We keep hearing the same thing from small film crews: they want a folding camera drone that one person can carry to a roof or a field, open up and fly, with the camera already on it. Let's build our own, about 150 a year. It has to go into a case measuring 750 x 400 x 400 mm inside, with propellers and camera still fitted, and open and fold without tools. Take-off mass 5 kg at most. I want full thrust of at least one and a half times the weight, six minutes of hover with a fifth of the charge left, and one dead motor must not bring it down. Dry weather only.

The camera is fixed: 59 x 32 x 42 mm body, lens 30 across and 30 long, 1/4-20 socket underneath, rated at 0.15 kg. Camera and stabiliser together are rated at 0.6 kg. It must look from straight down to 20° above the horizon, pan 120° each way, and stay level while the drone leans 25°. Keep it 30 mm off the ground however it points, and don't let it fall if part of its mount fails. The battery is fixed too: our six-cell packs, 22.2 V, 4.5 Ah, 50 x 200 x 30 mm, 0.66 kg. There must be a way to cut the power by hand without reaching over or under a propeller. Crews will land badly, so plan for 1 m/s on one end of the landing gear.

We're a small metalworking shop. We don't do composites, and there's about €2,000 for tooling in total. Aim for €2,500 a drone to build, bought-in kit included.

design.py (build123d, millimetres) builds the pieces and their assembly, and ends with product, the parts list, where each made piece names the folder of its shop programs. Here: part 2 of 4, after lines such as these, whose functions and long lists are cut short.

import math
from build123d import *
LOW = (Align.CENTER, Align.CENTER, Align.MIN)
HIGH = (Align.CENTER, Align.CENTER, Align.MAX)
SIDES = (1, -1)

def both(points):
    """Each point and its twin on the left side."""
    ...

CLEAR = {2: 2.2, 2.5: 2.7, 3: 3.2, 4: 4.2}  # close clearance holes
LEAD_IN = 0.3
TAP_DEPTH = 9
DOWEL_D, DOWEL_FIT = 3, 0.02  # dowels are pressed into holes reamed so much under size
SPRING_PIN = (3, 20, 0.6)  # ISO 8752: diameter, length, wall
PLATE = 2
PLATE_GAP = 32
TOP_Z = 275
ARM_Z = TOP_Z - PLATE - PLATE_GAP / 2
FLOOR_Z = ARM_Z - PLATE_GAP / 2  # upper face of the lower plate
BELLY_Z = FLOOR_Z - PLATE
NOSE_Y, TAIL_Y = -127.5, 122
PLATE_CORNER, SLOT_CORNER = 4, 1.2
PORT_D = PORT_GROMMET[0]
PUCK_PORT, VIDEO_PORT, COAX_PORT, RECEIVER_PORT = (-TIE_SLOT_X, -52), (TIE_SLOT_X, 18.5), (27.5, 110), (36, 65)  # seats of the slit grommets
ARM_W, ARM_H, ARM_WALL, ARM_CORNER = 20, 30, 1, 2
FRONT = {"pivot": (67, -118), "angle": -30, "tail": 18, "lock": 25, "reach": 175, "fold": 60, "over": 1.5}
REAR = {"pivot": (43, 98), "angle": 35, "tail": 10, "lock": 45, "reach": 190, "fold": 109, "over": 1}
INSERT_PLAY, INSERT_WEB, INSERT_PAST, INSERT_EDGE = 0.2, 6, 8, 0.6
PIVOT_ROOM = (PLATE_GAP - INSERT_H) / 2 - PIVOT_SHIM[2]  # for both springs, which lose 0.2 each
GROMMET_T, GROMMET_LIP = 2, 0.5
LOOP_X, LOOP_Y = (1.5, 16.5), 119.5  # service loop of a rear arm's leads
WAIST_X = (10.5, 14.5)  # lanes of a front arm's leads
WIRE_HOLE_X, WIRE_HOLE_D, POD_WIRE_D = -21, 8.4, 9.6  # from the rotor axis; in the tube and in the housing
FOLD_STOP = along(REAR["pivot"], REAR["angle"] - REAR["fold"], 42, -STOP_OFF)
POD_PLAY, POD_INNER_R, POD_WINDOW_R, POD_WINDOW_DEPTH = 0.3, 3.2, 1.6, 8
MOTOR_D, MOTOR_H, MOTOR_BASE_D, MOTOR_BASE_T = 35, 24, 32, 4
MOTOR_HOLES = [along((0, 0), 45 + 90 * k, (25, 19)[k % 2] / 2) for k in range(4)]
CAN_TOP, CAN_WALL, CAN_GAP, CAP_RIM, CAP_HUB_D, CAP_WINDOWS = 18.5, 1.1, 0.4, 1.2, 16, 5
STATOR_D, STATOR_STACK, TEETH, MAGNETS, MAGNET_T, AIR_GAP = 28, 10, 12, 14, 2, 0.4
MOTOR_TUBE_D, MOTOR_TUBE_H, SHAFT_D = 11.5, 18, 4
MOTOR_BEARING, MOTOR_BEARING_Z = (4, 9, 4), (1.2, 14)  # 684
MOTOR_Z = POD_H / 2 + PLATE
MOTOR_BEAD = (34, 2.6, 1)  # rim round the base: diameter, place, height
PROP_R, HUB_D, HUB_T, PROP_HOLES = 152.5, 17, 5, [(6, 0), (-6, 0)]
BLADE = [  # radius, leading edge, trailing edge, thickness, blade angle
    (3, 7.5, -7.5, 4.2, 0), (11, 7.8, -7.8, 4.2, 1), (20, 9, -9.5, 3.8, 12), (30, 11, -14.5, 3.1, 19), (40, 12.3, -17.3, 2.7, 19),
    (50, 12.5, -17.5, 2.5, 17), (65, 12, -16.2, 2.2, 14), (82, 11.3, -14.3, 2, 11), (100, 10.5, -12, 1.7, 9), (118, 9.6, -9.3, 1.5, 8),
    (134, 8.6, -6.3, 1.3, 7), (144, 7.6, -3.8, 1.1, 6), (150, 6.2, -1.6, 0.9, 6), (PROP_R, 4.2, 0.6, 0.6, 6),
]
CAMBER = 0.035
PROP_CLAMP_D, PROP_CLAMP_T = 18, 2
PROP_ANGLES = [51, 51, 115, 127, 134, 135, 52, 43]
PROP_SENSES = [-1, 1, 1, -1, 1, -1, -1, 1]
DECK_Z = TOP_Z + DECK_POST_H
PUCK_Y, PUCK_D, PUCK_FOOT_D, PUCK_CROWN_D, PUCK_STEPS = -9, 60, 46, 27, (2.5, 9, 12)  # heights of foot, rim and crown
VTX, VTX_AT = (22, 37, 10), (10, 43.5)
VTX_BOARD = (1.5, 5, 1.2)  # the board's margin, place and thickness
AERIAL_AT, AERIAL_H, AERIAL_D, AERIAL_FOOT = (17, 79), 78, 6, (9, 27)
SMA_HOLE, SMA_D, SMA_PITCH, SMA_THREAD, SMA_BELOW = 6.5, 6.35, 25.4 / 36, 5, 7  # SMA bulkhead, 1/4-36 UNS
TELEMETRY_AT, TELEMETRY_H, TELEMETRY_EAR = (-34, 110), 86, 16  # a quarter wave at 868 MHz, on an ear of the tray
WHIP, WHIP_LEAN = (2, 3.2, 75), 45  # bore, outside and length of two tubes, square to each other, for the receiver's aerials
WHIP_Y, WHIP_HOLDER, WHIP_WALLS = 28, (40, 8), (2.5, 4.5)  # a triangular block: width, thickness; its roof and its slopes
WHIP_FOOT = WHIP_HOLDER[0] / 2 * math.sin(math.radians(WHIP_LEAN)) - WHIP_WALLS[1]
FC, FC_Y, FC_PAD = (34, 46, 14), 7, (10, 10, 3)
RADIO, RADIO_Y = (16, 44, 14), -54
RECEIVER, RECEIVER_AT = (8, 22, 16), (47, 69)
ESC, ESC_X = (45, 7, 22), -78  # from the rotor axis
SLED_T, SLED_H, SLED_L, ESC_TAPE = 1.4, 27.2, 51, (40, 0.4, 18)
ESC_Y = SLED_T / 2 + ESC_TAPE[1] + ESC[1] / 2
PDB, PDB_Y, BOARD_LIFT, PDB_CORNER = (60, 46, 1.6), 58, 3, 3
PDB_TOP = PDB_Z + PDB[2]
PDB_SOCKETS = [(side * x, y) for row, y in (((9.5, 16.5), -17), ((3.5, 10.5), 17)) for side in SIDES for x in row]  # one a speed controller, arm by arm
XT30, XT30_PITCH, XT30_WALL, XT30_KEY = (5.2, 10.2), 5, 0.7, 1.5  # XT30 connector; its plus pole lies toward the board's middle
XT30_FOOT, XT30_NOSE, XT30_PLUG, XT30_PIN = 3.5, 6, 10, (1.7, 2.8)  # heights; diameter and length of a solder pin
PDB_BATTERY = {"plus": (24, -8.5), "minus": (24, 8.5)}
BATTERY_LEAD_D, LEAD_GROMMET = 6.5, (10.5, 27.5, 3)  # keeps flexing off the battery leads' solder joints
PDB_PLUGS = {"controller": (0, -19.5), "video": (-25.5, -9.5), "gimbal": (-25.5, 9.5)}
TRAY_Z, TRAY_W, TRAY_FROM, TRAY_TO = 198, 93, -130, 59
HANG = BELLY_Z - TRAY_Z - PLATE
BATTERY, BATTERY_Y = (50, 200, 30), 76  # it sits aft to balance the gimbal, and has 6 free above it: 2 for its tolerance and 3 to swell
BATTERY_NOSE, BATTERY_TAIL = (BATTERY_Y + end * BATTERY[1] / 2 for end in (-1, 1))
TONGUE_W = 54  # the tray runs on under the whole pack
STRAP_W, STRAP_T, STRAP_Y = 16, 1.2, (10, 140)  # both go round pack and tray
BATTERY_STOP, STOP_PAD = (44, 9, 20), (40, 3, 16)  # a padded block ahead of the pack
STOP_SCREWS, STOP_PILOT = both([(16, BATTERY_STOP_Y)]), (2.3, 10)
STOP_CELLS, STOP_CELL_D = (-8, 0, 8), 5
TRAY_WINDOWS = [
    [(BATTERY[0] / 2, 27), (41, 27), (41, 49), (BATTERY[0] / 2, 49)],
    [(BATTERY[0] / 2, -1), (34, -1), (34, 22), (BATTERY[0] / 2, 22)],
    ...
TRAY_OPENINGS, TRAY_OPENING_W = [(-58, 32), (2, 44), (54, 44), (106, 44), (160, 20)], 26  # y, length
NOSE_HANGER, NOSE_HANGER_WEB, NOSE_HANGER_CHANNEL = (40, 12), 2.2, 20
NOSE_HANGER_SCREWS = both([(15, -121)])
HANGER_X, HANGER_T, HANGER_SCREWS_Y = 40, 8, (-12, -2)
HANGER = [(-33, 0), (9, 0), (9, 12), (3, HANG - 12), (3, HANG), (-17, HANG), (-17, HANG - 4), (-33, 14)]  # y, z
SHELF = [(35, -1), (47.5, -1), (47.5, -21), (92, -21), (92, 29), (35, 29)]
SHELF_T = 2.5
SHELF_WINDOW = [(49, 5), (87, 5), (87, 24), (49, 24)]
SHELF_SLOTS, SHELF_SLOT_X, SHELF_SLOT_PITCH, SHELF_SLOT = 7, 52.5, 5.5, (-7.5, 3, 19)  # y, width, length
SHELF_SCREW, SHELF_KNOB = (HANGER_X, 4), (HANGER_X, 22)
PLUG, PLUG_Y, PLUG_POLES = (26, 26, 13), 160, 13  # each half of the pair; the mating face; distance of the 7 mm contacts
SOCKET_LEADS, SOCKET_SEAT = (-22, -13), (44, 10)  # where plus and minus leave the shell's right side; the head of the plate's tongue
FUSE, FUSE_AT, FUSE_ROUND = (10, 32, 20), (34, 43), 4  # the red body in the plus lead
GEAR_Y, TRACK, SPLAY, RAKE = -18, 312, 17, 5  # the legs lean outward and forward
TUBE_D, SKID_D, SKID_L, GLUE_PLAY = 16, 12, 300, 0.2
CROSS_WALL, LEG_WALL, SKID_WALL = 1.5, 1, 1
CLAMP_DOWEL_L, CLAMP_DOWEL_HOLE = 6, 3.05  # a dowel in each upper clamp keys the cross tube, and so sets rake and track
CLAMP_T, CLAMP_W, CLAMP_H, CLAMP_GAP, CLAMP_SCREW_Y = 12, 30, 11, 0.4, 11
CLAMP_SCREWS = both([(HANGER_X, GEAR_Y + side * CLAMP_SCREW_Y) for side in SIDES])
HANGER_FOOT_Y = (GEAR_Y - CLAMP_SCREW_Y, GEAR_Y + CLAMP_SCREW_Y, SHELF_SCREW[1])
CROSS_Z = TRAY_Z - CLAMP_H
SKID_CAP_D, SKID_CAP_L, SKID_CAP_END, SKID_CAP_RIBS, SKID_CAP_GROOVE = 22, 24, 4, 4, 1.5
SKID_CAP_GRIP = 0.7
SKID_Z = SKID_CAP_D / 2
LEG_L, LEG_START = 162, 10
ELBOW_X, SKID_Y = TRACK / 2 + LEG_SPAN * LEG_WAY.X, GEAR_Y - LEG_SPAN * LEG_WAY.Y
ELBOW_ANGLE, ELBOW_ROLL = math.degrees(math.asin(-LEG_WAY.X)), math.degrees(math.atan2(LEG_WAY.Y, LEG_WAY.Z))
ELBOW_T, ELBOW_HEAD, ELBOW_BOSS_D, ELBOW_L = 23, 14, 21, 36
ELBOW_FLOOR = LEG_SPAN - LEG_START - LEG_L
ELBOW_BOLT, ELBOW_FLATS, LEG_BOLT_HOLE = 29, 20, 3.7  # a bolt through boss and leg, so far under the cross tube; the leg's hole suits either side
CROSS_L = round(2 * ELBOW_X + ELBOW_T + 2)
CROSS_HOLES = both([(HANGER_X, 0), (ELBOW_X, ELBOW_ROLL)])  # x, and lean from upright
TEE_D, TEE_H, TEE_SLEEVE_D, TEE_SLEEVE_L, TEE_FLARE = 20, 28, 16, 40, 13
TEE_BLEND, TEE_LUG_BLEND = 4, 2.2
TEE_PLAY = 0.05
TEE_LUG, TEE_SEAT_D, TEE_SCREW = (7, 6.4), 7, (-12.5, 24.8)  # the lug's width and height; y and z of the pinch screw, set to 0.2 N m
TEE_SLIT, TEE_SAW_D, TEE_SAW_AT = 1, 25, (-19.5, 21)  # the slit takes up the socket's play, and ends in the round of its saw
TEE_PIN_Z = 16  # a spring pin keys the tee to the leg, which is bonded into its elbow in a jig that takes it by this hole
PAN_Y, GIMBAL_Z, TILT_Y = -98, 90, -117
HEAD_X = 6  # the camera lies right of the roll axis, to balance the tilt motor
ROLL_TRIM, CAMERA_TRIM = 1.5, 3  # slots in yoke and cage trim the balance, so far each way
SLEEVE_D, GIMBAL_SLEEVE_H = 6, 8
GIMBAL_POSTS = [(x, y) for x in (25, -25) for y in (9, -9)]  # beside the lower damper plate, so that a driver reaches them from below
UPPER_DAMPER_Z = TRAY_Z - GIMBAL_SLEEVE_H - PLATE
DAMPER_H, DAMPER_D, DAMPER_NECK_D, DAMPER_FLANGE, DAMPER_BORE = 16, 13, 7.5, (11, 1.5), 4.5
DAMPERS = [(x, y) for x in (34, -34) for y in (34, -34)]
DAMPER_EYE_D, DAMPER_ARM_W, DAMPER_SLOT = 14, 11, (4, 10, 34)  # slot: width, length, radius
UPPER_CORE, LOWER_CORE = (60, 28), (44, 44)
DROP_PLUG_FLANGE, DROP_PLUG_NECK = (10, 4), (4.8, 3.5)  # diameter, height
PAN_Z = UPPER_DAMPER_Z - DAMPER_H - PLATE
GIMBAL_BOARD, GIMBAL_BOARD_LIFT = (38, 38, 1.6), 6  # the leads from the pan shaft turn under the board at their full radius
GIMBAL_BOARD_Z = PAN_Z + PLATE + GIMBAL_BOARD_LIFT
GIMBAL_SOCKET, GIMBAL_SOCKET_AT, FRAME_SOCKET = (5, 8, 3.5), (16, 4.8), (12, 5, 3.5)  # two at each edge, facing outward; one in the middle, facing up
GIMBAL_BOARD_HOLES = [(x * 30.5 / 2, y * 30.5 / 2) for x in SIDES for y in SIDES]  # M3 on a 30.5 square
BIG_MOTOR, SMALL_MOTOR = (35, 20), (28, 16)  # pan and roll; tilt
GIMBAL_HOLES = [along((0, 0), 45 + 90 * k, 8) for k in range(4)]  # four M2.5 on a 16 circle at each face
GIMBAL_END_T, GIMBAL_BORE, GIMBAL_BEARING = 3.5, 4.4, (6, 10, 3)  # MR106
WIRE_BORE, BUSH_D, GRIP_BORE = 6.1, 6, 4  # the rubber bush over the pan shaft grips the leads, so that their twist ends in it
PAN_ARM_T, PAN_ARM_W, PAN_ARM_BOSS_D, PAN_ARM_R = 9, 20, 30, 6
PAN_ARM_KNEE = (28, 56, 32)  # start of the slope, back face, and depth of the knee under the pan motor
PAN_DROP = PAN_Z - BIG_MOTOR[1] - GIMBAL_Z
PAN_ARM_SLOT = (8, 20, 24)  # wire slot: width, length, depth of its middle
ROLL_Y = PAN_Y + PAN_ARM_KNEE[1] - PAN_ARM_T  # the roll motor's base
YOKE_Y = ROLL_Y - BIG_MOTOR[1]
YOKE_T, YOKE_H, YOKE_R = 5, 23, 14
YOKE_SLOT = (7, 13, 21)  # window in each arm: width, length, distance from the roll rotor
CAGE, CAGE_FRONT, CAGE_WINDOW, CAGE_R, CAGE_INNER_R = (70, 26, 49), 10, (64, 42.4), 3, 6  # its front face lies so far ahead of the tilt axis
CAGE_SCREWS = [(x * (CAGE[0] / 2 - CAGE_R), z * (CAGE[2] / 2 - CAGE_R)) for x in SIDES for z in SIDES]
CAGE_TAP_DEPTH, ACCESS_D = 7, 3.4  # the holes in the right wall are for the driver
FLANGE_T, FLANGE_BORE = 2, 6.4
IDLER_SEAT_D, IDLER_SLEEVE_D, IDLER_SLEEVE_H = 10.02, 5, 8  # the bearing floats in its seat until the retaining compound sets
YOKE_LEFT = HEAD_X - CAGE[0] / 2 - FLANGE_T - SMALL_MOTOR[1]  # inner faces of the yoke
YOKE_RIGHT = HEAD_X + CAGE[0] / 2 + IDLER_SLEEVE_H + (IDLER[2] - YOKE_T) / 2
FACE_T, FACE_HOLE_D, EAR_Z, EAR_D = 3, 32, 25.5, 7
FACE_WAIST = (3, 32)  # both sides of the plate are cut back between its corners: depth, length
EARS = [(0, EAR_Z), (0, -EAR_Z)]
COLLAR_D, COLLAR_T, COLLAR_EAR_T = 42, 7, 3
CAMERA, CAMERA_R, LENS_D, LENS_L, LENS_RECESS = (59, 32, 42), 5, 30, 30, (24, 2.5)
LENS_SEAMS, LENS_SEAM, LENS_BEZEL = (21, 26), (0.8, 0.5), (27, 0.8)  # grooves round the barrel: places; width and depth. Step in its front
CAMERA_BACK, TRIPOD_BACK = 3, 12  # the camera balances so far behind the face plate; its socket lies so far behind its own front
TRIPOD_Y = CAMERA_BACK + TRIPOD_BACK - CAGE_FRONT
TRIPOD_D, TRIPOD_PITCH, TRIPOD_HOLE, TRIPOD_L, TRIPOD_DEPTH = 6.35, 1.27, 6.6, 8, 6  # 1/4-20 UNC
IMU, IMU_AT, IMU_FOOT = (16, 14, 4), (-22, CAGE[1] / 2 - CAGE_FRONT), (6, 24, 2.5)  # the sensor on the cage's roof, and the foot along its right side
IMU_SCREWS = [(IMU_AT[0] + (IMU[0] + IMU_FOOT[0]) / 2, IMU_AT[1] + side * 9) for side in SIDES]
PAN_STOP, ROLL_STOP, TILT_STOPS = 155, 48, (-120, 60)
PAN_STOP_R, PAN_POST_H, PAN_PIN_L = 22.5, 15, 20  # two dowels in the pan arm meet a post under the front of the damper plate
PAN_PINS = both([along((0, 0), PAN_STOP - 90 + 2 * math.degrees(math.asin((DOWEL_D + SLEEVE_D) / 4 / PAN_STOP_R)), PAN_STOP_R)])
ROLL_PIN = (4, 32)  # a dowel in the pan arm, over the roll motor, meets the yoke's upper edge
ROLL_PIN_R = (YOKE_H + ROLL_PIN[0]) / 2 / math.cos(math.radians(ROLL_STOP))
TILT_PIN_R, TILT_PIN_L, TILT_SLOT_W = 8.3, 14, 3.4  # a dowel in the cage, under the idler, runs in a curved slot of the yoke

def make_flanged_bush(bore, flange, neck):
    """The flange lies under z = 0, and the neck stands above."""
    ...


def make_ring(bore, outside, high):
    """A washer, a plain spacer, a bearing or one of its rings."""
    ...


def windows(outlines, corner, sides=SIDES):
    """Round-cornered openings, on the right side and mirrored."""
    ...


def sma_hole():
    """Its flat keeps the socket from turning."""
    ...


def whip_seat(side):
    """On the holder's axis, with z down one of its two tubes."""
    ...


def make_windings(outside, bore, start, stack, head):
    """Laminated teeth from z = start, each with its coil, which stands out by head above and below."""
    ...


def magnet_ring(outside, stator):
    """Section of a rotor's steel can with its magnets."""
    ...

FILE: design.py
def make_motor_base():
    with BuildPart() as base:
        Cylinder(MOTOR_BASE_D / 2, MOTOR_BASE_T, align=LOW)
        chamfer(base.edges().sort_by(Axis.Z)[0], 1)
        with Locations((0, 0, MOTOR_BEAD[1])):
            Cylinder(MOTOR_BEAD[0] / 2, MOTOR_BEAD[2], align=LOW)
        Cylinder(MOTOR_TUBE_D / 2, MOTOR_TUBE_H, align=LOW)
        Cylinder(MOTOR_BEARING[1] / 2 - 0.7, MOTOR_TUBE_H, align=LOW, mode=Mode.SUBTRACT)
        Cylinder(MOTOR_BEARING[1] / 2, MOTOR_BEARING_Z[0] + MOTOR_BEARING[2], align=LOW, mode=Mode.SUBTRACT)
        with Locations((0, 0, MOTOR_BEARING_Z[1])):
            Cylinder(MOTOR_BEARING[1] / 2, MOTOR_BEARING[2], align=LOW, mode=Mode.SUBTRACT)
        with Locations(MOTOR_HOLES):
            Cylinder(3 / 2, MOTOR_BASE_T, align=LOW, mode=Mode.SUBTRACT)
        with PolarLocations(MOTOR_BASE_D * 0.36, 3, -90, 270):
            Cylinder(2.5, MOTOR_BASE_T, align=LOW, mode=Mode.SUBTRACT)  # cooling air
    return base.part


def make_motor_windings():
    return make_windings(STATOR_D, MOTOR_TUBE_D, MOTOR_BASE_T + 2.3, STATOR_STACK, 1.6)


def make_motor_can():
    with BuildPart() as can:
        extrude(Pos(0, 0, MOTOR_BASE_T + CAN_GAP) * magnet_ring(MOTOR_D, STATOR_D), CAN_TOP - MOTOR_BASE_T - CAN_GAP, dir=(0, 0, 1))
    return can.part


def make_motor_cap():
    rim, hub = MOTOR_D / 2, CAP_HUB_D / 2
    with BuildPart() as cap:
        with BuildSketch(Plane.XZ):
            Polygon((SHAFT_D / 2, CAN_TOP + 0.3), (hub, CAN_TOP + 0.3), (hub, MOTOR_H - 3), (rim - 2.5, CAN_TOP), (rim, CAN_TOP), (rim, CAN_TOP + CAP_RIM),
                    (rim - 1.5, CAN_TOP + CAP_RIM + 0.3), (hub, MOTOR_H - 0.6), (hub, MOTOR_H), (SHAFT_D / 2, MOTOR_H), align=None)
        revolve(axis=Axis.Z)
        with BuildSketch(Plane.XY.offset(CAN_TOP)):
            Circle(rim - 1.8)
            Circle(hub + 0.3, mode=Mode.SUBTRACT)
            with PolarLocations(rim / 2, CAP_WINDOWS):
                Rectangle(rim, 4.2, mode=Mode.SUBTRACT)  # spokes
        extrude(amount=MOTOR_H, mode=Mode.SUBTRACT)
        with Locations([(x, y, MOTOR_H) for x, y in PROP_HOLES]):
            Cylinder(3 / 2, MOTOR_H - CAN_TOP, align=HIGH, mode=Mode.SUBTRACT)
    return cap.part


def make_motor_shaft():
    with BuildPart() as shaft:
        with Locations((0, 0, 0.2)):
            Cylinder(SHAFT_D / 2, MOTOR_H + HUB_T - 0.7, align=LOW)
        chamfer(shaft.edges().sort_by(Axis.Z)[-1], LEAD_IN)
        with Locations((0, 0, MOTOR_BEARING_Z[0] - 0.05)):
            Cylinder(2.8, 0.6, align=HIGH)  # circlip
        with Locations((0, 0, MOTOR_TUBE_H + 0.05)):
            Cylinder(2.8, CAN_TOP + 0.25 - MOTOR_TUBE_H, align=LOW)  # thrust shim
    return shaft.part


def blade_section(radius, lead, trail, thick, angle, sense, pusher):
    lead, trail = (-trail, -lead) if pusher else (lead, trail)
    chord, foil, points = lead - trail, min(radius / 40, 1), []
    for k in range(12):
        c, s = math.cos(k * math.pi / 6), math.sin(k * math.pi / 6)
        y = (lead + trail + chord * c) / 2
        z = y * math.tan(math.radians(angle)) + thick / 2 * s * (1 + 0.45 * foil * c) + CAMBER * foil**2 * chord * s * s
        points.append((radius, sense * y, z))
    return Face(Wire([Edge.make_spline(points, periodic=True, parameters=list(range(13)))]))


def make_propeller(sense, pusher):
    """Both kinds thrust upward; a pusher, which hangs under its motor, has its belly on the leading edge."""
    with BuildPart() as prop:
        Cylinder(HUB_D / 2, HUB_T)
        blade = loft([blade_section(*row, sense, pusher) for row in BLADE], mode=Mode.PRIVATE)
        with PolarLocations(0, 2):
            add(blade)
        Cylinder(SHAFT_D / 2 + 0.025, HUB_T, mode=Mode.SUBTRACT)
        with Locations(PROP_HOLES):
            Cylinder(CLEAR[3] / 2, HUB_T, mode=Mode.SUBTRACT)
    return prop.part


def make_propeller_clamp():
    with BuildPart() as clamp:
        Cylinder(PROP_CLAMP_D / 2, PROP_CLAMP_T, align=LOW)
        with Locations(PROP_HOLES):
            Cylinder(CLEAR[3] / 2, PROP_CLAMP_T, align=LOW, mode=Mode.SUBTRACT)
    return clamp.part


# ---------------------------------------------------------------- tray and landing gear
def make_tray():
    with BuildPart() as tray:
        with BuildSketch() as outline:
            with Locations((0, (TRAY_FROM + TRAY_TO) / 2)):
                RectangleRounded(TRAY_W, TRAY_TO - TRAY_FROM, PLATE_CORNER)
            RectangleRounded(TONGUE_W, BATTERY_TAIL + 2, PLATE_CORNER, align=(Align.CENTER, Align.MIN))
            with Locations(TELEMETRY_AT):
                SlotCenterPoint((TELEMETRY_EAR / 2, 0), (0, 0), TELEMETRY_EAR)
            fillet([v for v in outline.vertices() if abs(abs(v.X) - TONGUE_W / 2) < 0.1 and TRAY_TO - 1 < v.Y < STRAP_Y[1]], PLATE_CORNER)
            with Locations(both([(BATTERY[0] / 2 + PLATE_CORNER, STRAP_Y[1])])):
                RectangleRounded(2 * PLATE_CORNER, STRAP_W + 4, SLOT_CORNER, mode=Mode.SUBTRACT)  # notches for the rear strap
            for y, length in TRAY_OPENINGS:
                with Locations((0, y)):
                    RectangleRounded(TRAY_OPENING_W, length, PLATE_CORNER, mode=Mode.SUBTRACT)
            with Locations(NOSE_HANGER_SCREWS + CLAMP_SCREWS + STOP_SCREWS + both([FOLD_STOP, SHELF_SCREW]) + [(x, PAN_Y + y) for x, y in GIMBAL_POSTS]):
                Circle(CLEAR[3] / 2, mode=Mode.SUBTRACT)
            with Locations(both([SHELF_KNOB])):
                Circle(CLEAR[4] / 2, mode=Mode.SUBTRACT)
            with Locations((0, PAN_Y)):
                Circle(PORT_D / 2, mode=Mode.SUBTRACT)
        extrude(amount=PLATE)
        extrude(windows(TRAY_WINDOWS, 2 * SLOT_CORNER), PLATE, dir=(0, 0, 1), mode=Mode.SUBTRACT)
        extrude(Pos(*TELEMETRY_AT) * sma_hole(), PLATE, dir=(0, 0, 1), mode=Mode.SUBTRACT)
    return tray.part


def make_battery_stop():
    with BuildPart() as stop:
        with BuildSketch():
            RectangleRounded(*BATTERY_STOP[:2], 2)
            with Locations([(x, 0) for x in STOP_CELLS]):
                Circle(STOP_CELL_D / 2, mode=Mode.SUBTRACT)
        extrude(amount=BATTERY_STOP[2])
        with Locations([(x, 0) for x, _ in STOP_SCREWS]):
            Cylinder(STOP_PILOT[0] / 2, STOP_PILOT[1], align=LOW, mode=Mode.SUBTRACT)
    return stop.part


def make_side_shelf():
    y, wide, long = SHELF_SLOT
    with BuildPart() as shelf:
        extrude(windows([SHELF], 2, (1,)), SHELF_T, dir=(0, 0, 1))
        extrude(windows([SHELF_WINDOW], 2, (1,)), SHELF_T, dir=(0, 0, 1), mode=Mode.SUBTRACT)
        with BuildSketch():
            with Locations([(SHELF_SLOT_X + k * SHELF_SLOT_PITCH, y) for k in range(SHELF_SLOTS)]):
                SlotOverall(long, wide, rotation=90)
            for place, d in ((SHELF_SCREW, CLEAR[3]), (SHELF_KNOB, CLEAR[4])):
                with Locations(place):
                    Circle(d / 2)
        extrude(amount=SHELF_T, mode=Mode.SUBTRACT)
    return shelf.part


def make_nose_hanger():
    """Its origin lies under the middle of its front face."""
    wide, deep = NOSE_HANGER
    with BuildPart() as hanger:
        Box(wide, deep, HANG, align=(Align.CENTER, Align.MIN, Align.MIN))
        with Locations((0, NOSE_HANGER_WEB)):
            Box(NOSE_HANGER_CHANNEL, deep, HANG, align=(Align.CENTER, Align.MIN, Align.MIN), mode=Mode.SUBTRACT)
        with Locations([(x, y - NOSE_Y, z) for x, y in NOSE_HANGER_SCREWS for z in (0, HANG)]):
            Cylinder(3 / 2, 2 * TAP_DEPTH, mode=Mode.SUBTRACT)
    return hanger.part


def make_side_hanger():
    with BuildPart() as hanger:
        with BuildSketch(Plane.YZ) as side:
            Polygon(HANGER, align=None)
            fillet([v for v in side.vertices() if 0 < v.Y < HANG], 4)
        extrude(amount=HANGER_T / 2, both=True)
        with Locations([(0, y, 0) for y in HANGER_FOOT_Y] + [(0, y, HANG) for y in HANGER_SCREWS_Y]):
            Cylinder(3 / 2, 2 * TAP_DEPTH, mode=Mode.SUBTRACT)
    return hanger.part


def make_tube_clamp():
    """One half; its origin is on the tube's axis, and the gap lets the screws squeeze."""
    with BuildPart() as clamp:
        with BuildSketch(Plane.YZ):
            with Locations((0, CLAMP_GAP)):
                Rectangle(CLAMP_W, CLAMP_H - CLAMP_GAP, align=(Align.CENTER, Align.MIN))
            Circle(TUBE_D / 2, mode=Mode.SUBTRACT)
        extrude(amount=CLAMP_T / 2, both=True)
        with Locations([(0, side * CLAMP_SCREW_Y) for side in SIDES]):
            Cylinder(CLEAR[3] / 2, CLAMP_H, align=LOW, mode=Mode.SUBTRACT)
        Cylinder((DOWEL_D - DOWEL_FIT) / 2, CLAMP_H, align=LOW, mode=Mode.SUBTRACT)
    return clamp.part


def make_leg_elbow():
    """Its origin is where the axes of cross tube and leg meet; the leg runs down z, and x points outward."""
    saddle = Plane.XY.rotated((0, ELBOW_ANGLE, 0))
    with BuildPart() as elbow:
        with BuildSketch(Plane.XY.offset(-ELBOW_HEAD)):
            RectangleRounded(ELBOW_T, CLAMP_W, 3)
        extrude(amount=ELBOW_L)
        split(bisect_by=saddle.offset(-CLAMP_GAP), keep=Keep.BOTTOM)
        with BuildSketch(Plane.XY.offset(-ELBOW_L)):
            Circle(ELBOW_BOSS_D / 2)
            Rectangle(ELBOW_BOSS_D + 1, ELBOW_FLATS, mode=Mode.INTERSECT)
        extrude(amount=ELBOW_L - ELBOW_HEAD)
        with Locations((0, 0, -ELBOW_BOLT)):
            Cylinder(CLEAR[3] / 2, ELBOW_BOSS_D, rotation=(90, 0, 0), mode=Mode.SUBTRACT)
        with Locations((0, 0, -ELBOW_FLOOR)):
            Cylinder((TUBE_D + GLUE_PLAY) / 2, ELBOW_L, align=HIGH, mode=Mode.SUBTRACT)
        Cylinder(TUBE_D / 2, 2 * ELBOW_L, rotation=(0, 90 + ELBOW_ANGLE, 0), mode=Mode.SUBTRACT)
        with BuildSketch(saddle.offset(-CLAMP_GAP)):
            with Locations([(0, side * CLAMP_SCREW_Y) for side in SIDES]):
                Circle(3 / 2)
        extrude(amount=-TAP_DEPTH, mode=Mode.SUBTRACT)
    return elbow.part


def make_cross_tube():
    """Along x, about its middle."""
    with BuildPart() as tube:
        with BuildSketch(Plane.YZ):
            Circle(TUBE_D / 2)
            Circle(TUBE_D / 2 - CROSS_WALL, mode=Mode.SUBTRACT)
        extrude(amount=CROSS_L / 2, both=True)
        for x, roll in CROSS_HOLES:
            with Locations((x, 0)):
                Cylinder(CLAMP_DOWEL_HOLE / 2, TUBE_D, rotation=(-roll, 0, 0), align=LOW, mode=Mode.SUBTRACT)
    return tube.part


def make_leg():
    with BuildPart() as leg:
        Cylinder(TUBE_D / 2, LEG_L, align=LOW)
        Cylinder(TUBE_D / 2 - LEG_WALL, LEG_L, align=LOW, mode=Mode.SUBTRACT)
        with Locations((0, 0, TEE_PIN_Z - LEG_START)):
            Cylinder(SPRING_PIN[0] / 2, 2 * TUBE_D, rotation=(0, 90, 0), mode=Mode.SUBTRACT)
        with Locations((0, 0, LEG_L + ELBOW_FLOOR - ELBOW_BOLT)):
            Cylinder(LEG_BOLT_HOLE / 2, 2 * TUBE_D, rotation=(90, 0, 0), mode=Mode.SUBTRACT)
    return leg.part


def make_skid():
    return make_ring(SKID_D - 2 * SKID_WALL, SKID_D, SKID_L)


def make_tee():
    """The leg stands along z, and the skid runs through the origin, raked from y. The skid is bonded in; the leg is pinned and clamped, so that a skid can be changed."""
    with BuildPart() as tee:
        with BuildSketch(Plane.XY):
            Ellipse(TEE_SLEEVE_D / 2 - 0.6, TEE_SLEEVE_L / 2 - 2)
        with BuildSketch(Plane.XY.offset(TEE_FLARE * 0.6)):
            Ellipse(TEE_D / 2 - 0.7, TEE_D / 2 + 3.5)
        with BuildSketch(Plane.XY.offset(TEE_FLARE * 1.3)):
            Ellipse(TEE_D / 2 - 0.3, TEE_D / 2 - 0.2)
        loft()
        Cylinder(TEE_SLEEVE_D / 2, TEE_SLEEVE_L, rotation=(90 + RAKE, 0, 0))
        fillet(tee.edges().filter_by(GeomType.BSPLINE).sort_by(SortBy.LENGTH)[-1], TEE_BLEND)
        with Locations((0, 0, TEE_FLARE)):
            Cylinder(TEE_D / 2, TEE_H - TEE_FLARE, align=LOW)
        with BuildSketch(Plane.YZ):
            SlotCenterPoint((TEE_SCREW[0] / 2, TEE_SCREW[1]), TEE_SCREW, TEE_LUG[1])
        extrude(amount=TEE_LUG[0] / 2, both=True)
        fillet([e for e in tee.edges() if abs(e.center().X) < TEE_LUG[0] and abs(e.center().Y + TEE_D / 2) < 0.7 and TEE_H - TEE_LUG[1] - 1 < e.center().Z < TEE_H - 1], TEE_LUG_BLEND)
        with Locations((0, 0, LEG_START)):
            Cylinder((TUBE_D + TEE_PLAY) / 2, TEE_H, align=LOW, mode=Mode.SUBTRACT)
        Cylinder((SKID_D + GLUE_PLAY) / 2, 2 * TEE_SLEEVE_L, rotation=(90 + RAKE, 0, 0), mode=Mode.SUBTRACT)
        with BuildSketch(Plane.YZ):
            SlotCenterPoint((TEE_SAW_AT[0], TEE_H), TEE_SAW_AT, TEE_SAW_D)
        extrude(amount=TEE_SLIT / 2, both=True, mode=Mode.SUBTRACT)
        with Locations((0, 0, TEE_PIN_Z)):
            Cylinder(SPRING_PIN[0] / 2, 2 * TEE_D, rotation=(0, 90, 0), mode=Mode.SUBTRACT)
        with Locations((0, *TEE_SCREW)):
            Cylinder(CLEAR[2.5] / 2, TEE_D, rotation=(0, 90, 0), mode=Mode.SUBTRACT)
            with Locations([(side * (TEE_LUG[0] + TEE_D) / 2, 0) for side in SIDES]):
                Cylinder(TEE_SEAT_D / 2, TEE_D, rotation=(0, 90, 0), mode=Mode.SUBTRACT)  # seats of head and nut
    return tee.part

def make_skid_cap():
    """Its mouth lies on z = 0."""
    rib, crest = SKID_CAP_L / SKID_CAP_RIBS, SKID_CAP_D / 2
    root, bore = crest - SKID_CAP_GROOVE, (SKID_D - SKID_CAP_GRIP) / 2
    with BuildPart() as cap:
        with BuildSketch(Plane.XZ):
            with BuildLine():
                Polyline((root, SKID_CAP_L), (0, SKID_CAP_L), (0, SKID_CAP_L - SKID_CAP_END), (bore, SKID_CAP_L - SKID_CAP_END), (bore, 0), (root, 0))
                for k in range(SKID_CAP_RIBS):
                    ThreePointArc((root, k * rib), (crest, (k + 0.5) * rib), (root, (k + 1) * rib))
            make_face()
        revolve(axis=Axis.Z)
    return cap.part


def make_strap(high):
    wide = BATTERY[0]
    with BuildPart() as strap:
        with BuildSketch(Plane.XZ):
            RectangleRounded(wide + 2 * STRAP_T, high + 2 * STRAP_T, STRAP_T)
            Rectangle(wide, high, mode=Mode.SUBTRACT)
        extrude(amount=STRAP_W / 2, both=True)
    return strap.part


# ---------------------------------------------------------------- gimbal
def damper_cross(core):
    with BuildSketch() as cross:
        Rectangle(*core)
        for angle in (45, -45):
            Rectangle(2 * math.hypot(*DAMPERS[0]), DAMPER_ARM_W, rotation=angle)
        with Locations(DAMPERS):
            Circle(DAMPER_EYE_D / 2)
        fillet([v for v in cross.vertices() if math.hypot(v.X, v.Y) > core[1] / 2], 2)
        with Locations(DAMPERS):
            Circle(DAMPER_NECK_D / 2, mode=Mode.SUBTRACT)
        with PolarLocations(DAMPER_SLOT[2], 4, 45):
            SlotOverall(DAMPER_SLOT[1], DAMPER_SLOT[0], mode=Mode.SUBTRACT)
    return cross.sketch


def make_upper_damper_plate():
    with BuildPart() as plate:
        extrude(damper_cross(UPPER_CORE), PLATE, dir=(0, 0, 1))
        Cylinder(PORT_D / 2, PLATE, align=LOW, mode=Mode.SUBTRACT)
        with Locations(GIMBAL_POSTS):
            Cylinder(CLEAR[3] / 2, PLATE, align=LOW, mode=Mode.SUBTRACT)
    return plate.part


def make_lower_damper_plate():
    with BuildPart() as plate:
        extrude(damper_cross(LOWER_CORE), PLATE, dir=(0, 0, 1))
        with Locations((0, -PAN_STOP_R)):
            Cylinder(SLEEVE_D / 2 + 1.5, PLATE, align=LOW)
        for places, d in (([(0, 0)], WIRE_BORE), (GIMBAL_HOLES, CLEAR[2.5]), ([*GIMBAL_BOARD_HOLES, (0, -PAN_STOP_R)], CLEAR[3])):
            with Locations(places):
                Cylinder(d / 2, PLATE, align=LOW, mode=Mode.SUBTRACT)
    return plate.part


def make_damper():
    """A hollow ball with a grooved neck at each end, about its middle."""
    half, lip, neck = DAMPER_H / 2, DAMPER_FLANGE[0] / 2, DAMPER_NECK_D / 2
    top = half + PLATE + DAMPER_FLANGE[1]
    with BuildPart() as damper:
        with BuildSketch(Plane.XZ):
            with BuildLine():
                for side in SIDES:
                    Polyline([(r, side * z) for r, z in ((lip, half), (neck, half), (neck, half + PLATE), (lip, half + PLATE), (lip - 1, top), (DAMPER_BORE / 2, top), (DAMPER_BORE / 2, half - 1.5))])
                ThreePointArc((lip, half), (DAMPER_D / 2, 0), (lip, -half))
                ThreePointArc((DAMPER_BORE / 2, half - 1.5), (DAMPER_D / 2 - 2, 0), (DAMPER_BORE / 2, 1.5 - half))
            make_face()
        revolve(axis=Axis.Z)
    return damper.part


def make_drop_plug():
    return make_flanged_bush(3, DROP_PLUG_FLANGE, DROP_PLUG_NECK)


def make_gimbal_board():
    with BuildPart() as board:
        with BuildSketch():
            RectangleRounded(*GIMBAL_BOARD[:2], 3)
            with Locations(GIMBAL_BOARD_HOLES):
                Circle(CLEAR[3] / 2, mode=Mode.SUBTRACT)
        extrude(amount=GIMBAL_BOARD[2])
        with Locations((0, 0, GIMBAL_BOARD[2])):
            with Locations((0, 8)):
                Box(8, 8, 1.4, align=LOW)  # processor
            Box(*FRAME_SOCKET, align=LOW)
            with PolarLocations(GIMBAL_SOCKET_AT[0], 4):
                with Locations([(0, side * GIMBAL_SOCKET_AT[1]) for side in SIDES]):
                    Box(*GIMBAL_SOCKET, align=LOW)
    return board.part


def make_gimbal_motor_base(d, high):
    with BuildPart() as base:
        Cylinder(d / 2, GIMBAL_END_T, align=LOW)
        chamfer(base.edges().sort_by(Axis.Z)[0], 0.6)
        Cylinder(GIMBAL_BEARING[1] / 2 + 1, high - GIMBAL_END_T - CAN_GAP, align=LOW)
        Cylinder(GIMBAL_BEARING[1] / 2, high, align=LOW, mode=Mode.SUBTRACT)
        with Locations(GIMBAL_HOLES):
            Cylinder(2.5 / 2, GIMBAL_END_T, align=LOW, mode=Mode.SUBTRACT)
    return base.part


def gimbal_stator_d(d):
    return d - 2 * (CAN_WALL + MAGNET_T + AIR_GAP)


def make_gimbal_motor_windings(d, high):
    return make_windings(gimbal_stator_d(d), GIMBAL_BEARING[1] + 2, GIMBAL_END_T + 1.8, high - 2 * GIMBAL_END_T - 3.6, 1.2)


def make_gimbal_motor_rotor(d, high):
    with BuildPart() as rotor:
        with Locations((0, 0, high)):
            Cylinder(d / 2, GIMBAL_END_T, align=HIGH)
        chamfer(rotor.edges().sort_by(Axis.Z)[-1], 0.6)
        extrude(Pos(0, 0, GIMBAL_END_T + CAN_GAP) * magnet_ring(d, gimbal_stator_d(d)), high - 2 * GIMBAL_END_T - CAN_GAP, dir=(0, 0, 1))
        with Locations((0, 0, high)):
            Cylinder(GIMBAL_BEARING[0] / 2, high - 0.3, align=HIGH)  # hollow shaft
            Cylinder(GIMBAL_BORE / 2, high, align=HIGH, mode=Mode.SUBTRACT)
            with Locations(GIMBAL_HOLES):
                Cylinder(2.5 / 2, GIMBAL_END_T, align=HIGH, mode=Mode.SUBTRACT)
    return rotor.part


def gimbal_bearings(high):
    """Where a gimbal motor's two bearings stand."""
    return [Pos(0, 0, 0.5), Pos(0, 0, high - GIMBAL_END_T - CAN_GAP - GIMBAL_BEARING[2])]


def make_pan_arm():
    """Its origin is the middle of the pan rotor's face; it reaches back and down to the roll motor."""
    start, back, knee = PAN_ARM_KNEE
    with BuildPart() as arm:
        with BuildSketch(Plane.YZ) as side:
            Polygon((0, 0), (0, -PAN_ARM_T), (start - 4, -PAN_ARM_T), (back - PAN_ARM_T, -knee - 4), (back - PAN_ARM_T, -PAN_DROP), (back, -PAN_DROP), (back, -knee), (start, 0), align=None)
            fillet([v for v in side.vertices() if v.X > 0 and v.Y > -PAN_DROP], PAN_ARM_R)
        extrude(amount=PAN_ARM_W / 2, both=True)
        roll_face = Plane(origin=(0, back, -PAN_DROP), x_dir=(1, 0, 0), z_dir=(0, -1, 0))
        for face, d in ((roll_face, PAN_ARM_BOSS_D), (Plane.XY.offset(-PAN_ARM_T), BIG_MOTOR[0])):
            with BuildSketch(face) as boss:
                Circle(d / 2)
                Rectangle(PAN_ARM_W, PAN_ARM_W, align=(Align.CENTER, Align.MIN))
                fillet([v for v in boss.vertices() if 1 < v.Y < d / 2], PAN_ARM_R)
            extrude(amount=PAN_ARM_T)
            with BuildSketch(face):
                Circle(WIRE_BORE / 2)
                with Locations(GIMBAL_HOLES):
                    Circle(CLEAR[2.5] / 2)
            extrude(amount=PAN_ARM_T, mode=Mode.SUBTRACT)
        with BuildSketch(roll_face):
            with Locations((0, PAN_DROP - PAN_ARM_SLOT[2])):
                SlotOverall(PAN_ARM_SLOT[1], PAN_ARM_SLOT[0], rotation=90)
        extrude(amount=back - start + 4, mode=Mode.SUBTRACT)
        with BuildSketch(roll_face):
            with Locations((0, ROLL_PIN_R)):
                Circle((ROLL_PIN[0] - DOWEL_FIT) / 2)
        extrude(amount=PAN_ARM_T + 2, mode=Mode.SUBTRACT)
        with Locations(PAN_PINS):
            Cylinder((DOWEL_D - DOWEL_FIT) / 2, PAN_ARM_T + 2, align=HIGH, mode=Mode.SUBTRACT)
    return arm.part


def make_roll_yoke():
    """Its origin is the middle of the roll rotor's face; the tilt motor sits in the left arm, the idler in the right."""
    reach = YOKE_Y - TILT_Y
    with BuildPart() as yoke:
        with BuildSketch():
            for grow, mode in ((YOKE_T, Mode.ADD), (0, Mode.SUBTRACT)):
                with Locations(((YOKE_LEFT + YOKE_RIGHT) / 2, grow - YOKE_T)):
                    RectangleRounded(YOKE_RIGHT - YOKE_LEFT + 2 * grow, 4 * reach, YOKE_R - YOKE_T + grow, align=(Align.CENTER, Align.MAX), mode=mode)
        extrude(amount=YOKE_H / 2, both=True)
        with BuildSketch(Plane.YZ):
            SlotCenterToCenter(2 * reach, YOKE_H)
        extrude(amount=2 * reach, both=True, mode=Mode.INTERSECT)
        with BuildSketch(Plane.XZ):
            Circle(WIRE_BORE / 2)
            with Locations(GIMBAL_HOLES):
                SlotCenterToCenter(2 * ROLL_TRIM, CLEAR[2.5])
        extrude(amount=YOKE_T, mode=Mode.SUBTRACT)
        with BuildSketch(Plane(origin=(YOKE_LEFT, -reach, 0), x_dir=(0, 1, 0), z_dir=(-1, 0, 0))):
            Circle(WIRE_BORE / 2)
            with Locations(GIMBAL_HOLES):
                Circle(CLEAR[2.5] / 2)
        extrude(amount=YOKE_T, mode=Mode.SUBTRACT)
        slack = math.degrees((TILT_SLOT_W - DOWEL_D) / 2 / TILT_PIN_R)
        with BuildSketch(Plane(origin=(YOKE_RIGHT, -reach, 0), x_dir=(0, 1, 0), z_dir=(1, 0, 0))):
            Circle(IDLER_SEAT_D / 2)
            SlotArc(Edge.make_circle(TILT_PIN_R, start_angle=slack - 90 - TILT_STOPS[1], end_angle=-slack - 90 - TILT_STOPS[0]), TILT_SLOT_W)
        extrude(amount=YOKE_T, mode=Mode.SUBTRACT)
        with BuildSketch(Plane.YZ):
            with Locations((-YOKE_SLOT[2], 0)):
                SlotOverall(YOKE_SLOT[1], YOKE_SLOT[0])
        extrude(amount=2 * reach, both=True, mode=Mode.SUBTRACT)
    return yoke.part


def make_tilt_flange():
    with BuildPart() as flange:
        Cylinder(SMALL_MOTOR[0] / 2, FLANGE_T, align=LOW)
        Cylinder(FLANGE_BORE / 2, FLANGE_T, align=LOW, mode=Mode.SUBTRACT)
        with Locations(GIMBAL_HOLES):
            Cylinder(CLEAR[2.5] / 2, FLANGE_T, align=LOW, mode=Mode.SUBTRACT)
    return flange.part


def make_camera_cage():
    """Its origin lies on the tilt axis; the camera stands on its floor, and slides there to balance."""
    wide, deep, high = CAGE
    with BuildPart() as cage:
        with BuildSketch(Plane.XZ.offset(CAGE_FRONT)):
            RectangleRounded(wide, high, CAGE_R)
            with Locations((0, (CAGE_WINDOW[1] - CAMERA[2]) / 2)):
                RectangleRounded(*CAGE_WINDOW, CAGE_INNER_R, mode=Mode.SUBTRACT)
        extrude(amount=-deep)
        with BuildSketch(Plane.XZ.offset(CAGE_FRONT)):
            with Locations(CAGE_SCREWS):
                Circle(2 / 2)
        extrude(amount=-CAGE_TAP_DEPTH, mode=Mode.SUBTRACT)
        for side, middle, d in ((-1, WIRE_BORE, CLEAR[2.5]), (1, 3, ACCESS_D)):
            with BuildSketch(Plane.YZ):
                Circle(middle / 2)
                with Locations(GIMBAL_HOLES):
                    Circle(d / 2)
            extrude(amount=side * wide, mode=Mode.SUBTRACT)
        with Locations((0, 0, -TILT_PIN_R)):
            Cylinder((DOWEL_D - DOWEL_FIT) / 2, wide, rotation=(0, 90, 0), align=LOW, mode=Mode.SUBTRACT)
        with Locations(IMU_SCREWS):
            Cylinder(2.5 / 2, high, align=LOW, mode=Mode.SUBTRACT)
        with BuildSketch():
            with Locations((0, TRIPOD_Y)):
                SlotCenterToCenter(2 * CAMERA_TRIM, TRIPOD_HOLE, rotation=90)
        extrude(amount=-high, mode=Mode.SUBTRACT)
    return cage.part


def make_camera_plate():
    with BuildPart() as plate:
        with BuildSketch() as face:
            RectangleRounded(CAGE[0], CAGE[2], CAGE_R)
            SlotCenterToCenter(2 * EAR_Z, EAR_D, rotation=90)
            fillet([v for v in face.vertices() if abs(v.X) < EAR_D and abs(abs(v.Y) - CAGE[2] / 2) < 0.1], 0.9)
            with Locations(both([(CAGE[0] / 2, 0)])):
                SlotOverall(FACE_WAIST[1], 2 * FACE_WAIST[0], rotation=90, mode=Mode.SUBTRACT)
            for places, d in (([(0, 0)], FACE_HOLE_D), (CAGE_SCREWS, CLEAR[2]), (EARS, 2.5)):
                with Locations(places):
                    Circle(d / 2, mode=Mode.SUBTRACT)
        extrude(amount=FACE_T)
    return plate.part


def make_lens_collar():
    with BuildPart() as collar:
        with BuildSketch() as foot:
            Circle(COLLAR_D / 2)
            SlotCenterToCenter(2 * EAR_Z, EAR_D, rotation=90)
            fillet([v for v in foot.vertices() if 0.1 < abs(v.X) < EAR_D and abs(v.Y) < EAR_Z - 0.1], 3.2)
            with Locations(EARS):
                Circle(CLEAR[2.5] / 2, mode=Mode.SUBTRACT)
        extrude(amount=COLLAR_EAR_T)
        Cylinder(COLLAR_D / 2, COLLAR_T, align=LOW)
        Cylinder(LENS_D / 2 + 0.1, COLLAR_T, align=LOW, mode=Mode.SUBTRACT)
    return collar.part


def make_camera():
    """It looks along z from its front face, and has a 1/4-20 socket below."""
    with BuildPart() as camera:
        with BuildSketch():
            RectangleRounded(CAMERA[0], CAMERA[2], CAMERA_R)
        extrude(amount=-CAMERA[1])
        fillet(camera.edges().group_by(Axis.Z)[0], 2)
        Cylinder(LENS_D / 2, LENS_L, align=LOW)
        chamfer(camera.edges().sort_by(Axis.Z)[-1], 0.8)
        with Locations((0, 0, LENS_L)):
            for d, deep in (LENS_RECESS, LENS_BEZEL):
                Cylinder(d / 2, deep, align=HIGH, mode=Mode.SUBTRACT)
        with BuildSketch(Plane.XZ):
            with Locations([(LENS_D / 2, z) for z in LENS_SEAMS]):
                Rectangle(2 * LENS_SEAM[1], LENS_SEAM[0])
        revolve(axis=Axis.Z, mode=Mode.SUBTRACT)
        with BuildSketch(Plane.XZ.offset(CAMERA[2] / 2)):
            with Locations((0, -TRIPOD_BACK)):
                Circle(TRIPOD_D / 2)
        extrude(amount=-TRIPOD_DEPTH, mode=Mode.SUBTRACT)
    return camera.part


def make_camera_sensor():
    """It stands on z = 0, in its place on the cage's roof."""
    with BuildPart() as sensor:
        with Locations(IMU_AT):
            Box(*IMU, align=LOW)
        fillet(sensor.edges().group_by(Axis.Z)[-1], 0.8)
        with BuildSketch():
            with Locations((IMU_SCREWS[0][0], IMU_AT[1])):
                RectangleRounded(*IMU_FOOT[:2], 2)
            with Locations(IMU_SCREWS):
                Circle(CLEAR[2.5] / 2, mode=Mode.SUBTRACT)
        extrude(amount=IMU_FOOT[2])
    return sensor.part


def make_lens():
    with BuildPart() as lens:
        with BuildSketch(Plane.XZ):
            with BuildLine():
                Polyline((0, LENS_RECESS[1] - 0.3), (0, 0), (LENS_D / 4, 0), (LENS_D / 4, 0.5))
                RadiusArc((LENS_D / 4, 0.5), (0, LENS_RECESS[1] - 0.3), -LENS_D * 0.6)
            make_face()
        revolve(axis=Axis.Z)
    return lens.part


def make_camera_screw():
    with BuildPart() as screw:
        Cylinder(5.5, 3, align=LOW)
        chamfer(screw.edges().sort_by(Axis.Z)[-1], 1)
        Cylinder(TRIPOD_D / 2, TRIPOD_L, align=HIGH)
        with BuildSketch(Plane.XY.offset(3)):
            RegularPolygon(2, 6, major_radius=False)
        extrude(amount=-2.2, mode=Mode.SUBTRACT)
    return screw.part


# ---------------------------------------------------------------- places
FLIP = Rot(180, 0, 0)


def at(points, z, turn=Location()):
    return [Pos(x, y, z) * turn for x, y in points]


ARMS = [(arm, side) for arm in (FRONT, REAR) for side in SIDES]
ARM_NAMES = ["front right", "front left", "rear right", "rear left"]
ROOTS = [Location((side * arm["pivot"][0], arm["pivot"][1], ARM_Z), (0, 0, 90 + side * (arm["angle"] - 90))) for arm, side in ARMS]
HANDS = [Location() if side > 0 else FLIP for _, side in ARMS]  # left tubes and housings lie upside down, so that the side screw's head faces forward
TIPS = [root * Pos(arm["reach"], 0) for root, (arm, _) in zip(ROOTS, ARMS)]
PODS = [tip * Pos(0, -side * POD_PLAY / 2) for tip, (_, side) in zip(TIPS, ARMS)]
HOUSINGS = [pod * hand for pod, hand in zip(PODS, HANDS)]
POD_SLEEVES = [tip * hand * Location((0, ARM_W / 2 - ARM_WALL, 0), (90, 0, 0)) for tip, hand in zip(TIPS, HANDS)]
STATORS = [pod * way * Pos(0, 0, MOTOR_Z) for pod in PODS for way in (Location(), FLIP)]
ROTORS = [Location(stator.position, (0, 0, angle)) * (FLIP if k % 2 else Location()) for k, (stator, angle) in enumerate(zip(STATORS, PROP_ANGLES))]
PROPS = [Location((rotor * Pos(0, 0, MOTOR_H + HUB_T / 2)).position, (0, 0, angle)) for rotor, angle in zip(ROTORS, PROP_ANGLES)]
ESCS, TAPES = ([tip * Pos(ESC_X, side * way * y) for tip, (_, side) in zip(TIPS, ARMS) for way in SIDES] for y in (ESC_Y, (SLED_T + ESC_TAPE[1]) / 2))
SOCKETS = [Location((x, PDB_Y + y, PDB_TOP), (0, 0, 180 * (y < 0))) for x, y in PDB_SOCKETS]
PIVOT_STACKS = [root * Pos(0, 0, (PLATE_GAP - PIVOT_ROOM) / 2) for root in ROOTS]
FEET = [Pos(side * TRACK / 2, SKID_Y, SKID_Z) * Rot(0, -side * SPLAY, 0) * Rot(-RAKE, 0, 0) for side in SIDES]
ELBOWS = [Pos(side * ELBOW_X, GEAR_Y, CROSS_Z) * Rot(-ELBOW_ROLL, 0, 0) * Rot(0, 0, 90 - side * 90) for side in SIDES]
CLAMPS = [Pos(side * HANGER_X, GEAR_Y, CROSS_Z) * way for way in (Location(), FLIP) for side in SIDES] + ELBOWS
SKID_ENDS = [Location((side * TRACK / 2, SKID_Y + end * (SKID_L / 2 - SKID_CAP_L + SKID_CAP_END), SKID_Z), (-end * 90, 0, 0)) for end in (-1, 1) for side in SIDES]
MOUNT = Pos(0, PAN_Y, 0)
PORTS = [MOUNT * Pos(0, 0, z) for z in (BELLY_Z, TRAY_Z, UPPER_DAMPER_Z)]
BULKHEADS = [Pos(*AERIAL_AT, TOP_Z), Pos(*TELEMETRY_AT, TRAY_Z) * FLIP]  # on the face that the aerial stands on
WHIPS = [Pos(0, WHIP_Y, TRAY_Z) * whip_seat(side) for side in SIDES]
ELBOW_BOLTS = [place * Rot(0, -ELBOW_ANGLE, 0) * Location((0, 0, -ELBOW_BOLT), (side * 90, 0, 0)) for place, side in zip(ELBOWS, SIDES)]  # z points ahead
PAN_MOTOR = Pos(0, PAN_Y, PAN_Z) * FLIP
ROLL_MOTOR = Location((0, ROLL_Y, GIMBAL_Z), (90, 0, 0))
TILT_MOTOR = Location((YOKE_LEFT, TILT_Y, GIMBAL_Z), (0, 90, 0))
HEAD = Pos(HEAD_X, TILT_Y, GIMBAL_Z)
FACE = HEAD * Location((0, -CAGE_FRONT, 0), (90, 0, 0))
IDLER_AT = HEAD * Location((CAGE[0] / 2, 0, 0), (0, 90, 0))
DAMPER_TOP, DAMPER_FOOT = UPPER_DAMPER_Z + PLATE + DAMPER_FLANGE[1], PAN_Z - DAMPER_FLANGE[1]


# ---------------------------------------------------------------- names, leads and steps
UP, DOWN, AHEAD, ASTERN, RIGHT, LEFT = [0, 0, 1], [0, 0, -1], [0, -1, 0], [0, 1, 0], [1, 0, 0], [-1, 0, 0]
ARM_BODIES = [f"{name} arm" for name in ARM_NAMES]
ROTOR_NAMES = [f"{name} {level} rotor" for name in ARM_NAMES for level in ("upper", "lower")]
TUBES, INSERTS = ([f"{end} {piece}-{n}" for end in ("Front", "Rear") for n in (1, 2)] for piece in ("arm", "insert"))
PROP_NAMES = [f"{('Upper', 'Lower')[k % 2]} propeller {'CCW' if sense > 0 else 'CW'}-{k // 4 + 1}" for k, sense in enumerate(PROP_SENSES)]
KEYED_CLAMPS = [0, 1, 4, 5]  # the halves above the cross tube
STOWED = [0, 0, 0, 0, 12, 0, 12, 0]  # angle of each propeller to its folded arm; the upper rear ones leave the front knobs free


def copies(piece, count, batch=0):
    """The names of one batch of so many copies."""
    return [f"{piece}-{batch * count + n + 1}" for n in range(count)]


def spot(place, *point):
    return list((place * Pos(*point)).position)


def way(place, *direction):
    return list((place * Pos(*direction)).position - place.position)


def motor_stator(k):
    return [*copies("Motor base", 1, k), *copies("Motor windings", 1, k), *copies("Motor bearing", 2, k)]


def motor_bell(k):
    return [f"Motor {part}-{k + 1}" for part in ("can", "cap", "shaft")]


def gimbal_stator(kind, k=0):
    return [*copies(f"{kind} motor base", 1, k), *copies(f"{kind} motor windings", 1, k), *copies(f"{kind} motor bearing", 2, k)]


def lead(d, finish, *runs):
    """A lead through corners, given body by body as (body, corner, corner, ...); each bend has a radius of 3.2 d."""
    corners = [(run[0], Vector(*corner)) for run in runs for corner in run[1:]]
    ways = [(b - a).normalized() for (_, a), (_, b) in zip(corners, corners[1:])]
    through = [(*corners[0], ways[0])]
    for (body, corner), before, after in zip(corners[1:], ways, ways[1:]):
        cut = 3.2 * d * math.tan(math.radians(before.get_angle(after)) / 2)
        through += [(body, corner - before * cut, before), (body, corner + after * cut, after)]
    through.append((*corners[-1], ways[-1]))
    apart = [p for p, q in zip(through, through[1:]) if (q[1] - p[1]).length > 0.5] + through[-1:]
    return {"d": d, "finish": finish, "through": [[body, [round(v, 2) for v in point], [round(v, 3) for v in heading]] for body, point, heading in apart]}


RED, BLACK, GREY = "#e0222c plastic", "black rubber", "dark grey plastic"
FC_FRONT, FC_BACK, FC_TOP = FC_Y - FC[1] / 2, FC_Y + FC[1] / 2, FLOOR_Z + FC_PAD[2] + FC[2]


def arm_leads(n):
    """Supply, signal and phase leads of both speed controllers in an arm; a rear arm's leads loop round the tail spacer, which gives the slack for its fold."""
    (arm, side), root, tip, body, leads = ARMS[n], ROOTS[n], TIPS[n], ARM_BODIES[n], []
    front, plug_top = arm is FRONT, XT30_FOOT + XT30_PLUG
    for hand in SIDES:
        channel, outer = side * hand * (INSERT_WEB + ARM_W - 2 * (ARM_WALL + GROMMET_LIP)) / 4, front == (hand > 0)
        socket, x = SOCKETS[2 * n + outer], side * WAIST_X[outer]
        crossed = front and outer  # half a twist behind the compass turns this pair's field against that of its neighbour
        for d, finish, z, pole in ((2.3, RED, 2.5 * (not crossed) + 5 * outer, -1), (2.3, BLACK, 2.5 * crossed + 5 * outer, 1), (1.3, GREY, -3 - 2 * outer, 0)):
            level = ARM_Z + z
            if pole:
                start = [spot(socket, 0, pole * XT30_PITCH / 2, plug_top + rise) for rise in (0, 8.7 - 1.3 * pole)]
                px, _, high = start[-1]
                if crossed:
                    start += [(px, 30, high), (px + 1.3 * pole, 26, high), (px + 1.3 * pole, 20, high + 2.6 * pole), (px, 16, high + 2.6 * pole)]
                start += [(x, FC_FRONT, start[-1][2]), (x, -70, level)] if front else [(px, 88, high), (side * LOOP_X[0], 100 + 5 * outer, level)]
            elif front:
                start = [(x, FC_FRONT, level)]
            else:
                over = PDB_TOP + plug_top + 1.5 - 1.5 * outer
                start = [(side * 5.5, FC_BACK, level + 1), (side * 5.5, FC_BACK + 8, over), (side * 5.5, 56, over), (side * 7, 68, over), (side * 7, 84, over), (side * 5, 92, level), (side * LOOP_X[0], 104, level)]
            if front:
                loop, entry = [(x, -112 + 4 * outer, level)], spot(root, -arm["tail"] - 22, channel, z)
            else:
                behind = (arm["pivot"][0] - LOOP_X[1] - side * channel * math.sin(math.radians(arm["angle"]))) / math.cos(math.radians(arm["angle"]))
                loop, entry = [(side * loop_x, LOOP_Y, level) for loop_x in LOOP_X], spot(root, -behind, channel, z)
            leads.append(lead(d, finish, ("frame", *start, *loop), (body, entry, spot(tip, ESC_X - ESC[0] / 2, channel, z))))
        for phase in (-1.6, 0, 1.6):  # folded back once in the tube, so that its plug can be drawn out and mated
            y, fold, out, rise = side * hand * 5 + phase, 9.7, WIRE_HOLE_X - 0.6, MOTOR_Z + 2.3
            corners = [(ESC_X + ESC[0] / 2, y, -fold), (-8, y, -fold), (-8, y, 0), (-48, y, 0), (-48, y, fold), (-40, y, fold), (-31, phase, fold), (out, phase, fold), (out, phase, rise), (-MOTOR_BASE_D / 2, phase, rise)]
            leads.append(lead(1.5, BLACK, (body, *[spot(tip, cx, cy, hand * cz) for cx, cy, cz in corners])))
    return leads


def battery_leads():
    """Plus and minus lie against each other all the way, with half a twist round the plate's edge; their ties are not drawn."""
    plus, minus = ((x, PDB_Y + y) for x, y in PDB_BATTERY.values())
    bend, contacts = 21, FLOOR_Z + PLUG[2] / 2  # the room that a battery lead takes to turn a corner
    arch, dip, under = PDB_TOP + bend, PDB_TOP - bend, BELLY_Z - FUSE[2] - BATTERY_LEAD_D / 2
    lane, (fuse_front, fuse_back) = FUSE_AT[0], (FUSE_AT[1] + end * FUSE[1] / 2 for end in (-1, 1))
    shell, (plus_y, minus_y), back = PLUG[0] / 2, (PLUG_Y + y for y in SOCKET_LEADS), PLUG_Y + PLUG[1]
    routes = [
        (RED, (*plus, PDB_TOP), (*plus, arch), (51, 5.5, arch), (53.5, -2.5, dip - 5.5), (lane, fuse_front, dip)),
        (RED, (lane, fuse_back, dip), (lane, plus_y - 20, dip), (lane, plus_y, contacts), (shell, plus_y, contacts)),
        (BLACK, (*minus, PDB_TOP), (*minus, arch), (lane + 1, 45.5, arch), (52, 12, arch - 8), (58, 5, under - 4.5), (lane, 32, under), (lane, minus_y - 26, under), (lane + 2, minus_y, contacts), (shell, minus_y, contacts)),
        *[(finish, (x, back, contacts), (x, back + bend, contacts), (x, back + bend, contacts - 2 * bend), (x, BATTERY_TAIL, contacts - 2 * bend)) for finish, x in ((RED, -PLUG_POLES / 2), (BLACK, PLUG_POLES / 2))],
    ]
    return [lead(BATTERY_LEAD_D, finish, ("frame", *corners)) for finish, *corners in routes]


def body_leads():
    controller, video, gimbal = ((x, PDB_Y + y) for x, y in PDB_PLUGS.values())
    (rx, ry), (px, py), (vx, vy), (cx, cy), (gx, gy) = RECEIVER_AT, PUCK_PORT, VIDEO_PORT, COAX_PORT, RECEIVER_PORT
    over, vtx_z, rim = TOP_Z - 7, TOP_Z + VTX[2] / 2, DECK_Z + PLATE + 5.5
    vtx_front, gimbal_top = VTX_AT[1] - (VTX[1] + VTX_BOARD[0]) / 2, GIMBAL_BOARD_Z + GIMBAL_BOARD[2] + FRAME_SOCKET[2]
    routes = [
        (2, BLACK, (*controller, PDB_TOP), (*controller, 254), (0, FC_BACK, 254)),
        (3, BLACK, (px + 0.8, PUCK_Y - 29, rim), (px + 0.8, py, rim), (px + 0.8, py, 259), (-6, -31, 258), (-6, -22, 253), (-6, FC_FRONT, 253)),
        (1.5, RED, (*video, PDB_TOP), (*video, over - 5), (2.5, video[1], over - 5), (3, 34, over), (vx - 1, vy + 0.6, over - 1), (vx - 1, vy + 0.6, vtx_z), (vx - 1, vtx_front, vtx_z)),
        (1.2, BLACK, (10.5, vtx_front, vtx_z), (vx - 0.6, vy - 0.8, vtx_z), (vx - 0.6, vy - 0.8, over), (2, 9, over + 2.5), (-3, 0, over + 2.5), (-3, PAN_Y, over + 2.5), (-3, PAN_Y, gimbal_top)),
        (2, BLACK, (7, VTX_AT[1] + VTX[1] / 2, vtx_z), (7, 94, vtx_z), (10, 108, 287), (cx, cy, 287), (cx, cy, over), (AERIAL_AT[0], 94, over), (AERIAL_AT[0], AERIAL_AT[1] + 3, over)),
        *[(1.2, finish, (rx - RECEIVER[0] / 2, gy + core, 233.5), (gx, gy + core, 233.5), (gx, gy + core, 250 + core), (36.5, 54, 250 + core), (33, 26, 250 + core), (FC[0] / 2, 26, 250 + core))
          for finish, core in ((RED, -1.2), (BLACK, 0), (GREY, 1.2))],
        (2, GREY, (0, RADIO_Y + RADIO[1] / 2, 250), (0, FC_FRONT, 250)),
        (2.5, BLACK, (*gimbal, PDB_TOP), (*gimbal, over - 2), (-1, 52, over - 2), (0, 14, over), (0, PAN_Y, over), (0, PAN_Y, gimbal_top)),
        (1.3, GREY, (3, 0, FC_TOP), (3, 0, over - 3), (3, PAN_Y, over - 3), (3, PAN_Y, gimbal_top)),
    ]
    return [lead(d, finish, ("frame", *corners)) for d, finish, *corners in routes]

def aerial_leads():
    """Coaxial leads: the telemetry radio's goes out by the belly port and aft beside the pack, and the receiver's two go down behind the tray post and into their tubes.
    They are tied to hanger, posts and tray on their way; the ties are not drawn."""
    (rx, ry), (tx, ty) = RECEIVER_AT, TELEMETRY_AT
    radio, port, beside, socket = FLOOR_Z + RADIO[2] / 2, PAN_Y + 2.7, BELLY_Z - 8, TRAY_Z + PLATE + SMA_BELOW - 2.5
    leads = [lead(2, BLACK, ("frame", (0, RADIO_Y - RADIO[1] / 2, radio), (0, port, radio), (0, port, beside), (-31, -45, beside), (-31, 60, beside), (tx, ty - 20, socket), (tx, ty - 3, socket)))]
    for side, whip in zip(SIDES, WHIPS):
        x, post, (wx, _, wz) = rx + side, (FOLD_STOP[0] - 1.5 + 0.7 * side, TRAY_TO + 3 - 0.5 * side), spot(whip, 0, 0, WHIP_FOOT - 3.9)
        curl = [(x, ry + RECEIVER[1] / 2, 227), (x, ry + 15.5, 227), (x, ry + 15.5, 219), (*post, 219), (*post, wz)]
        leads.append(lead(1.2, BLACK, ("frame", *curl, (wx, WHIP_Y + 18, wz), (wx, WHIP_Y, wz), spot(whip, 0, 0, WHIP_FOOT + WHIP[2] - 3))))
    return leads
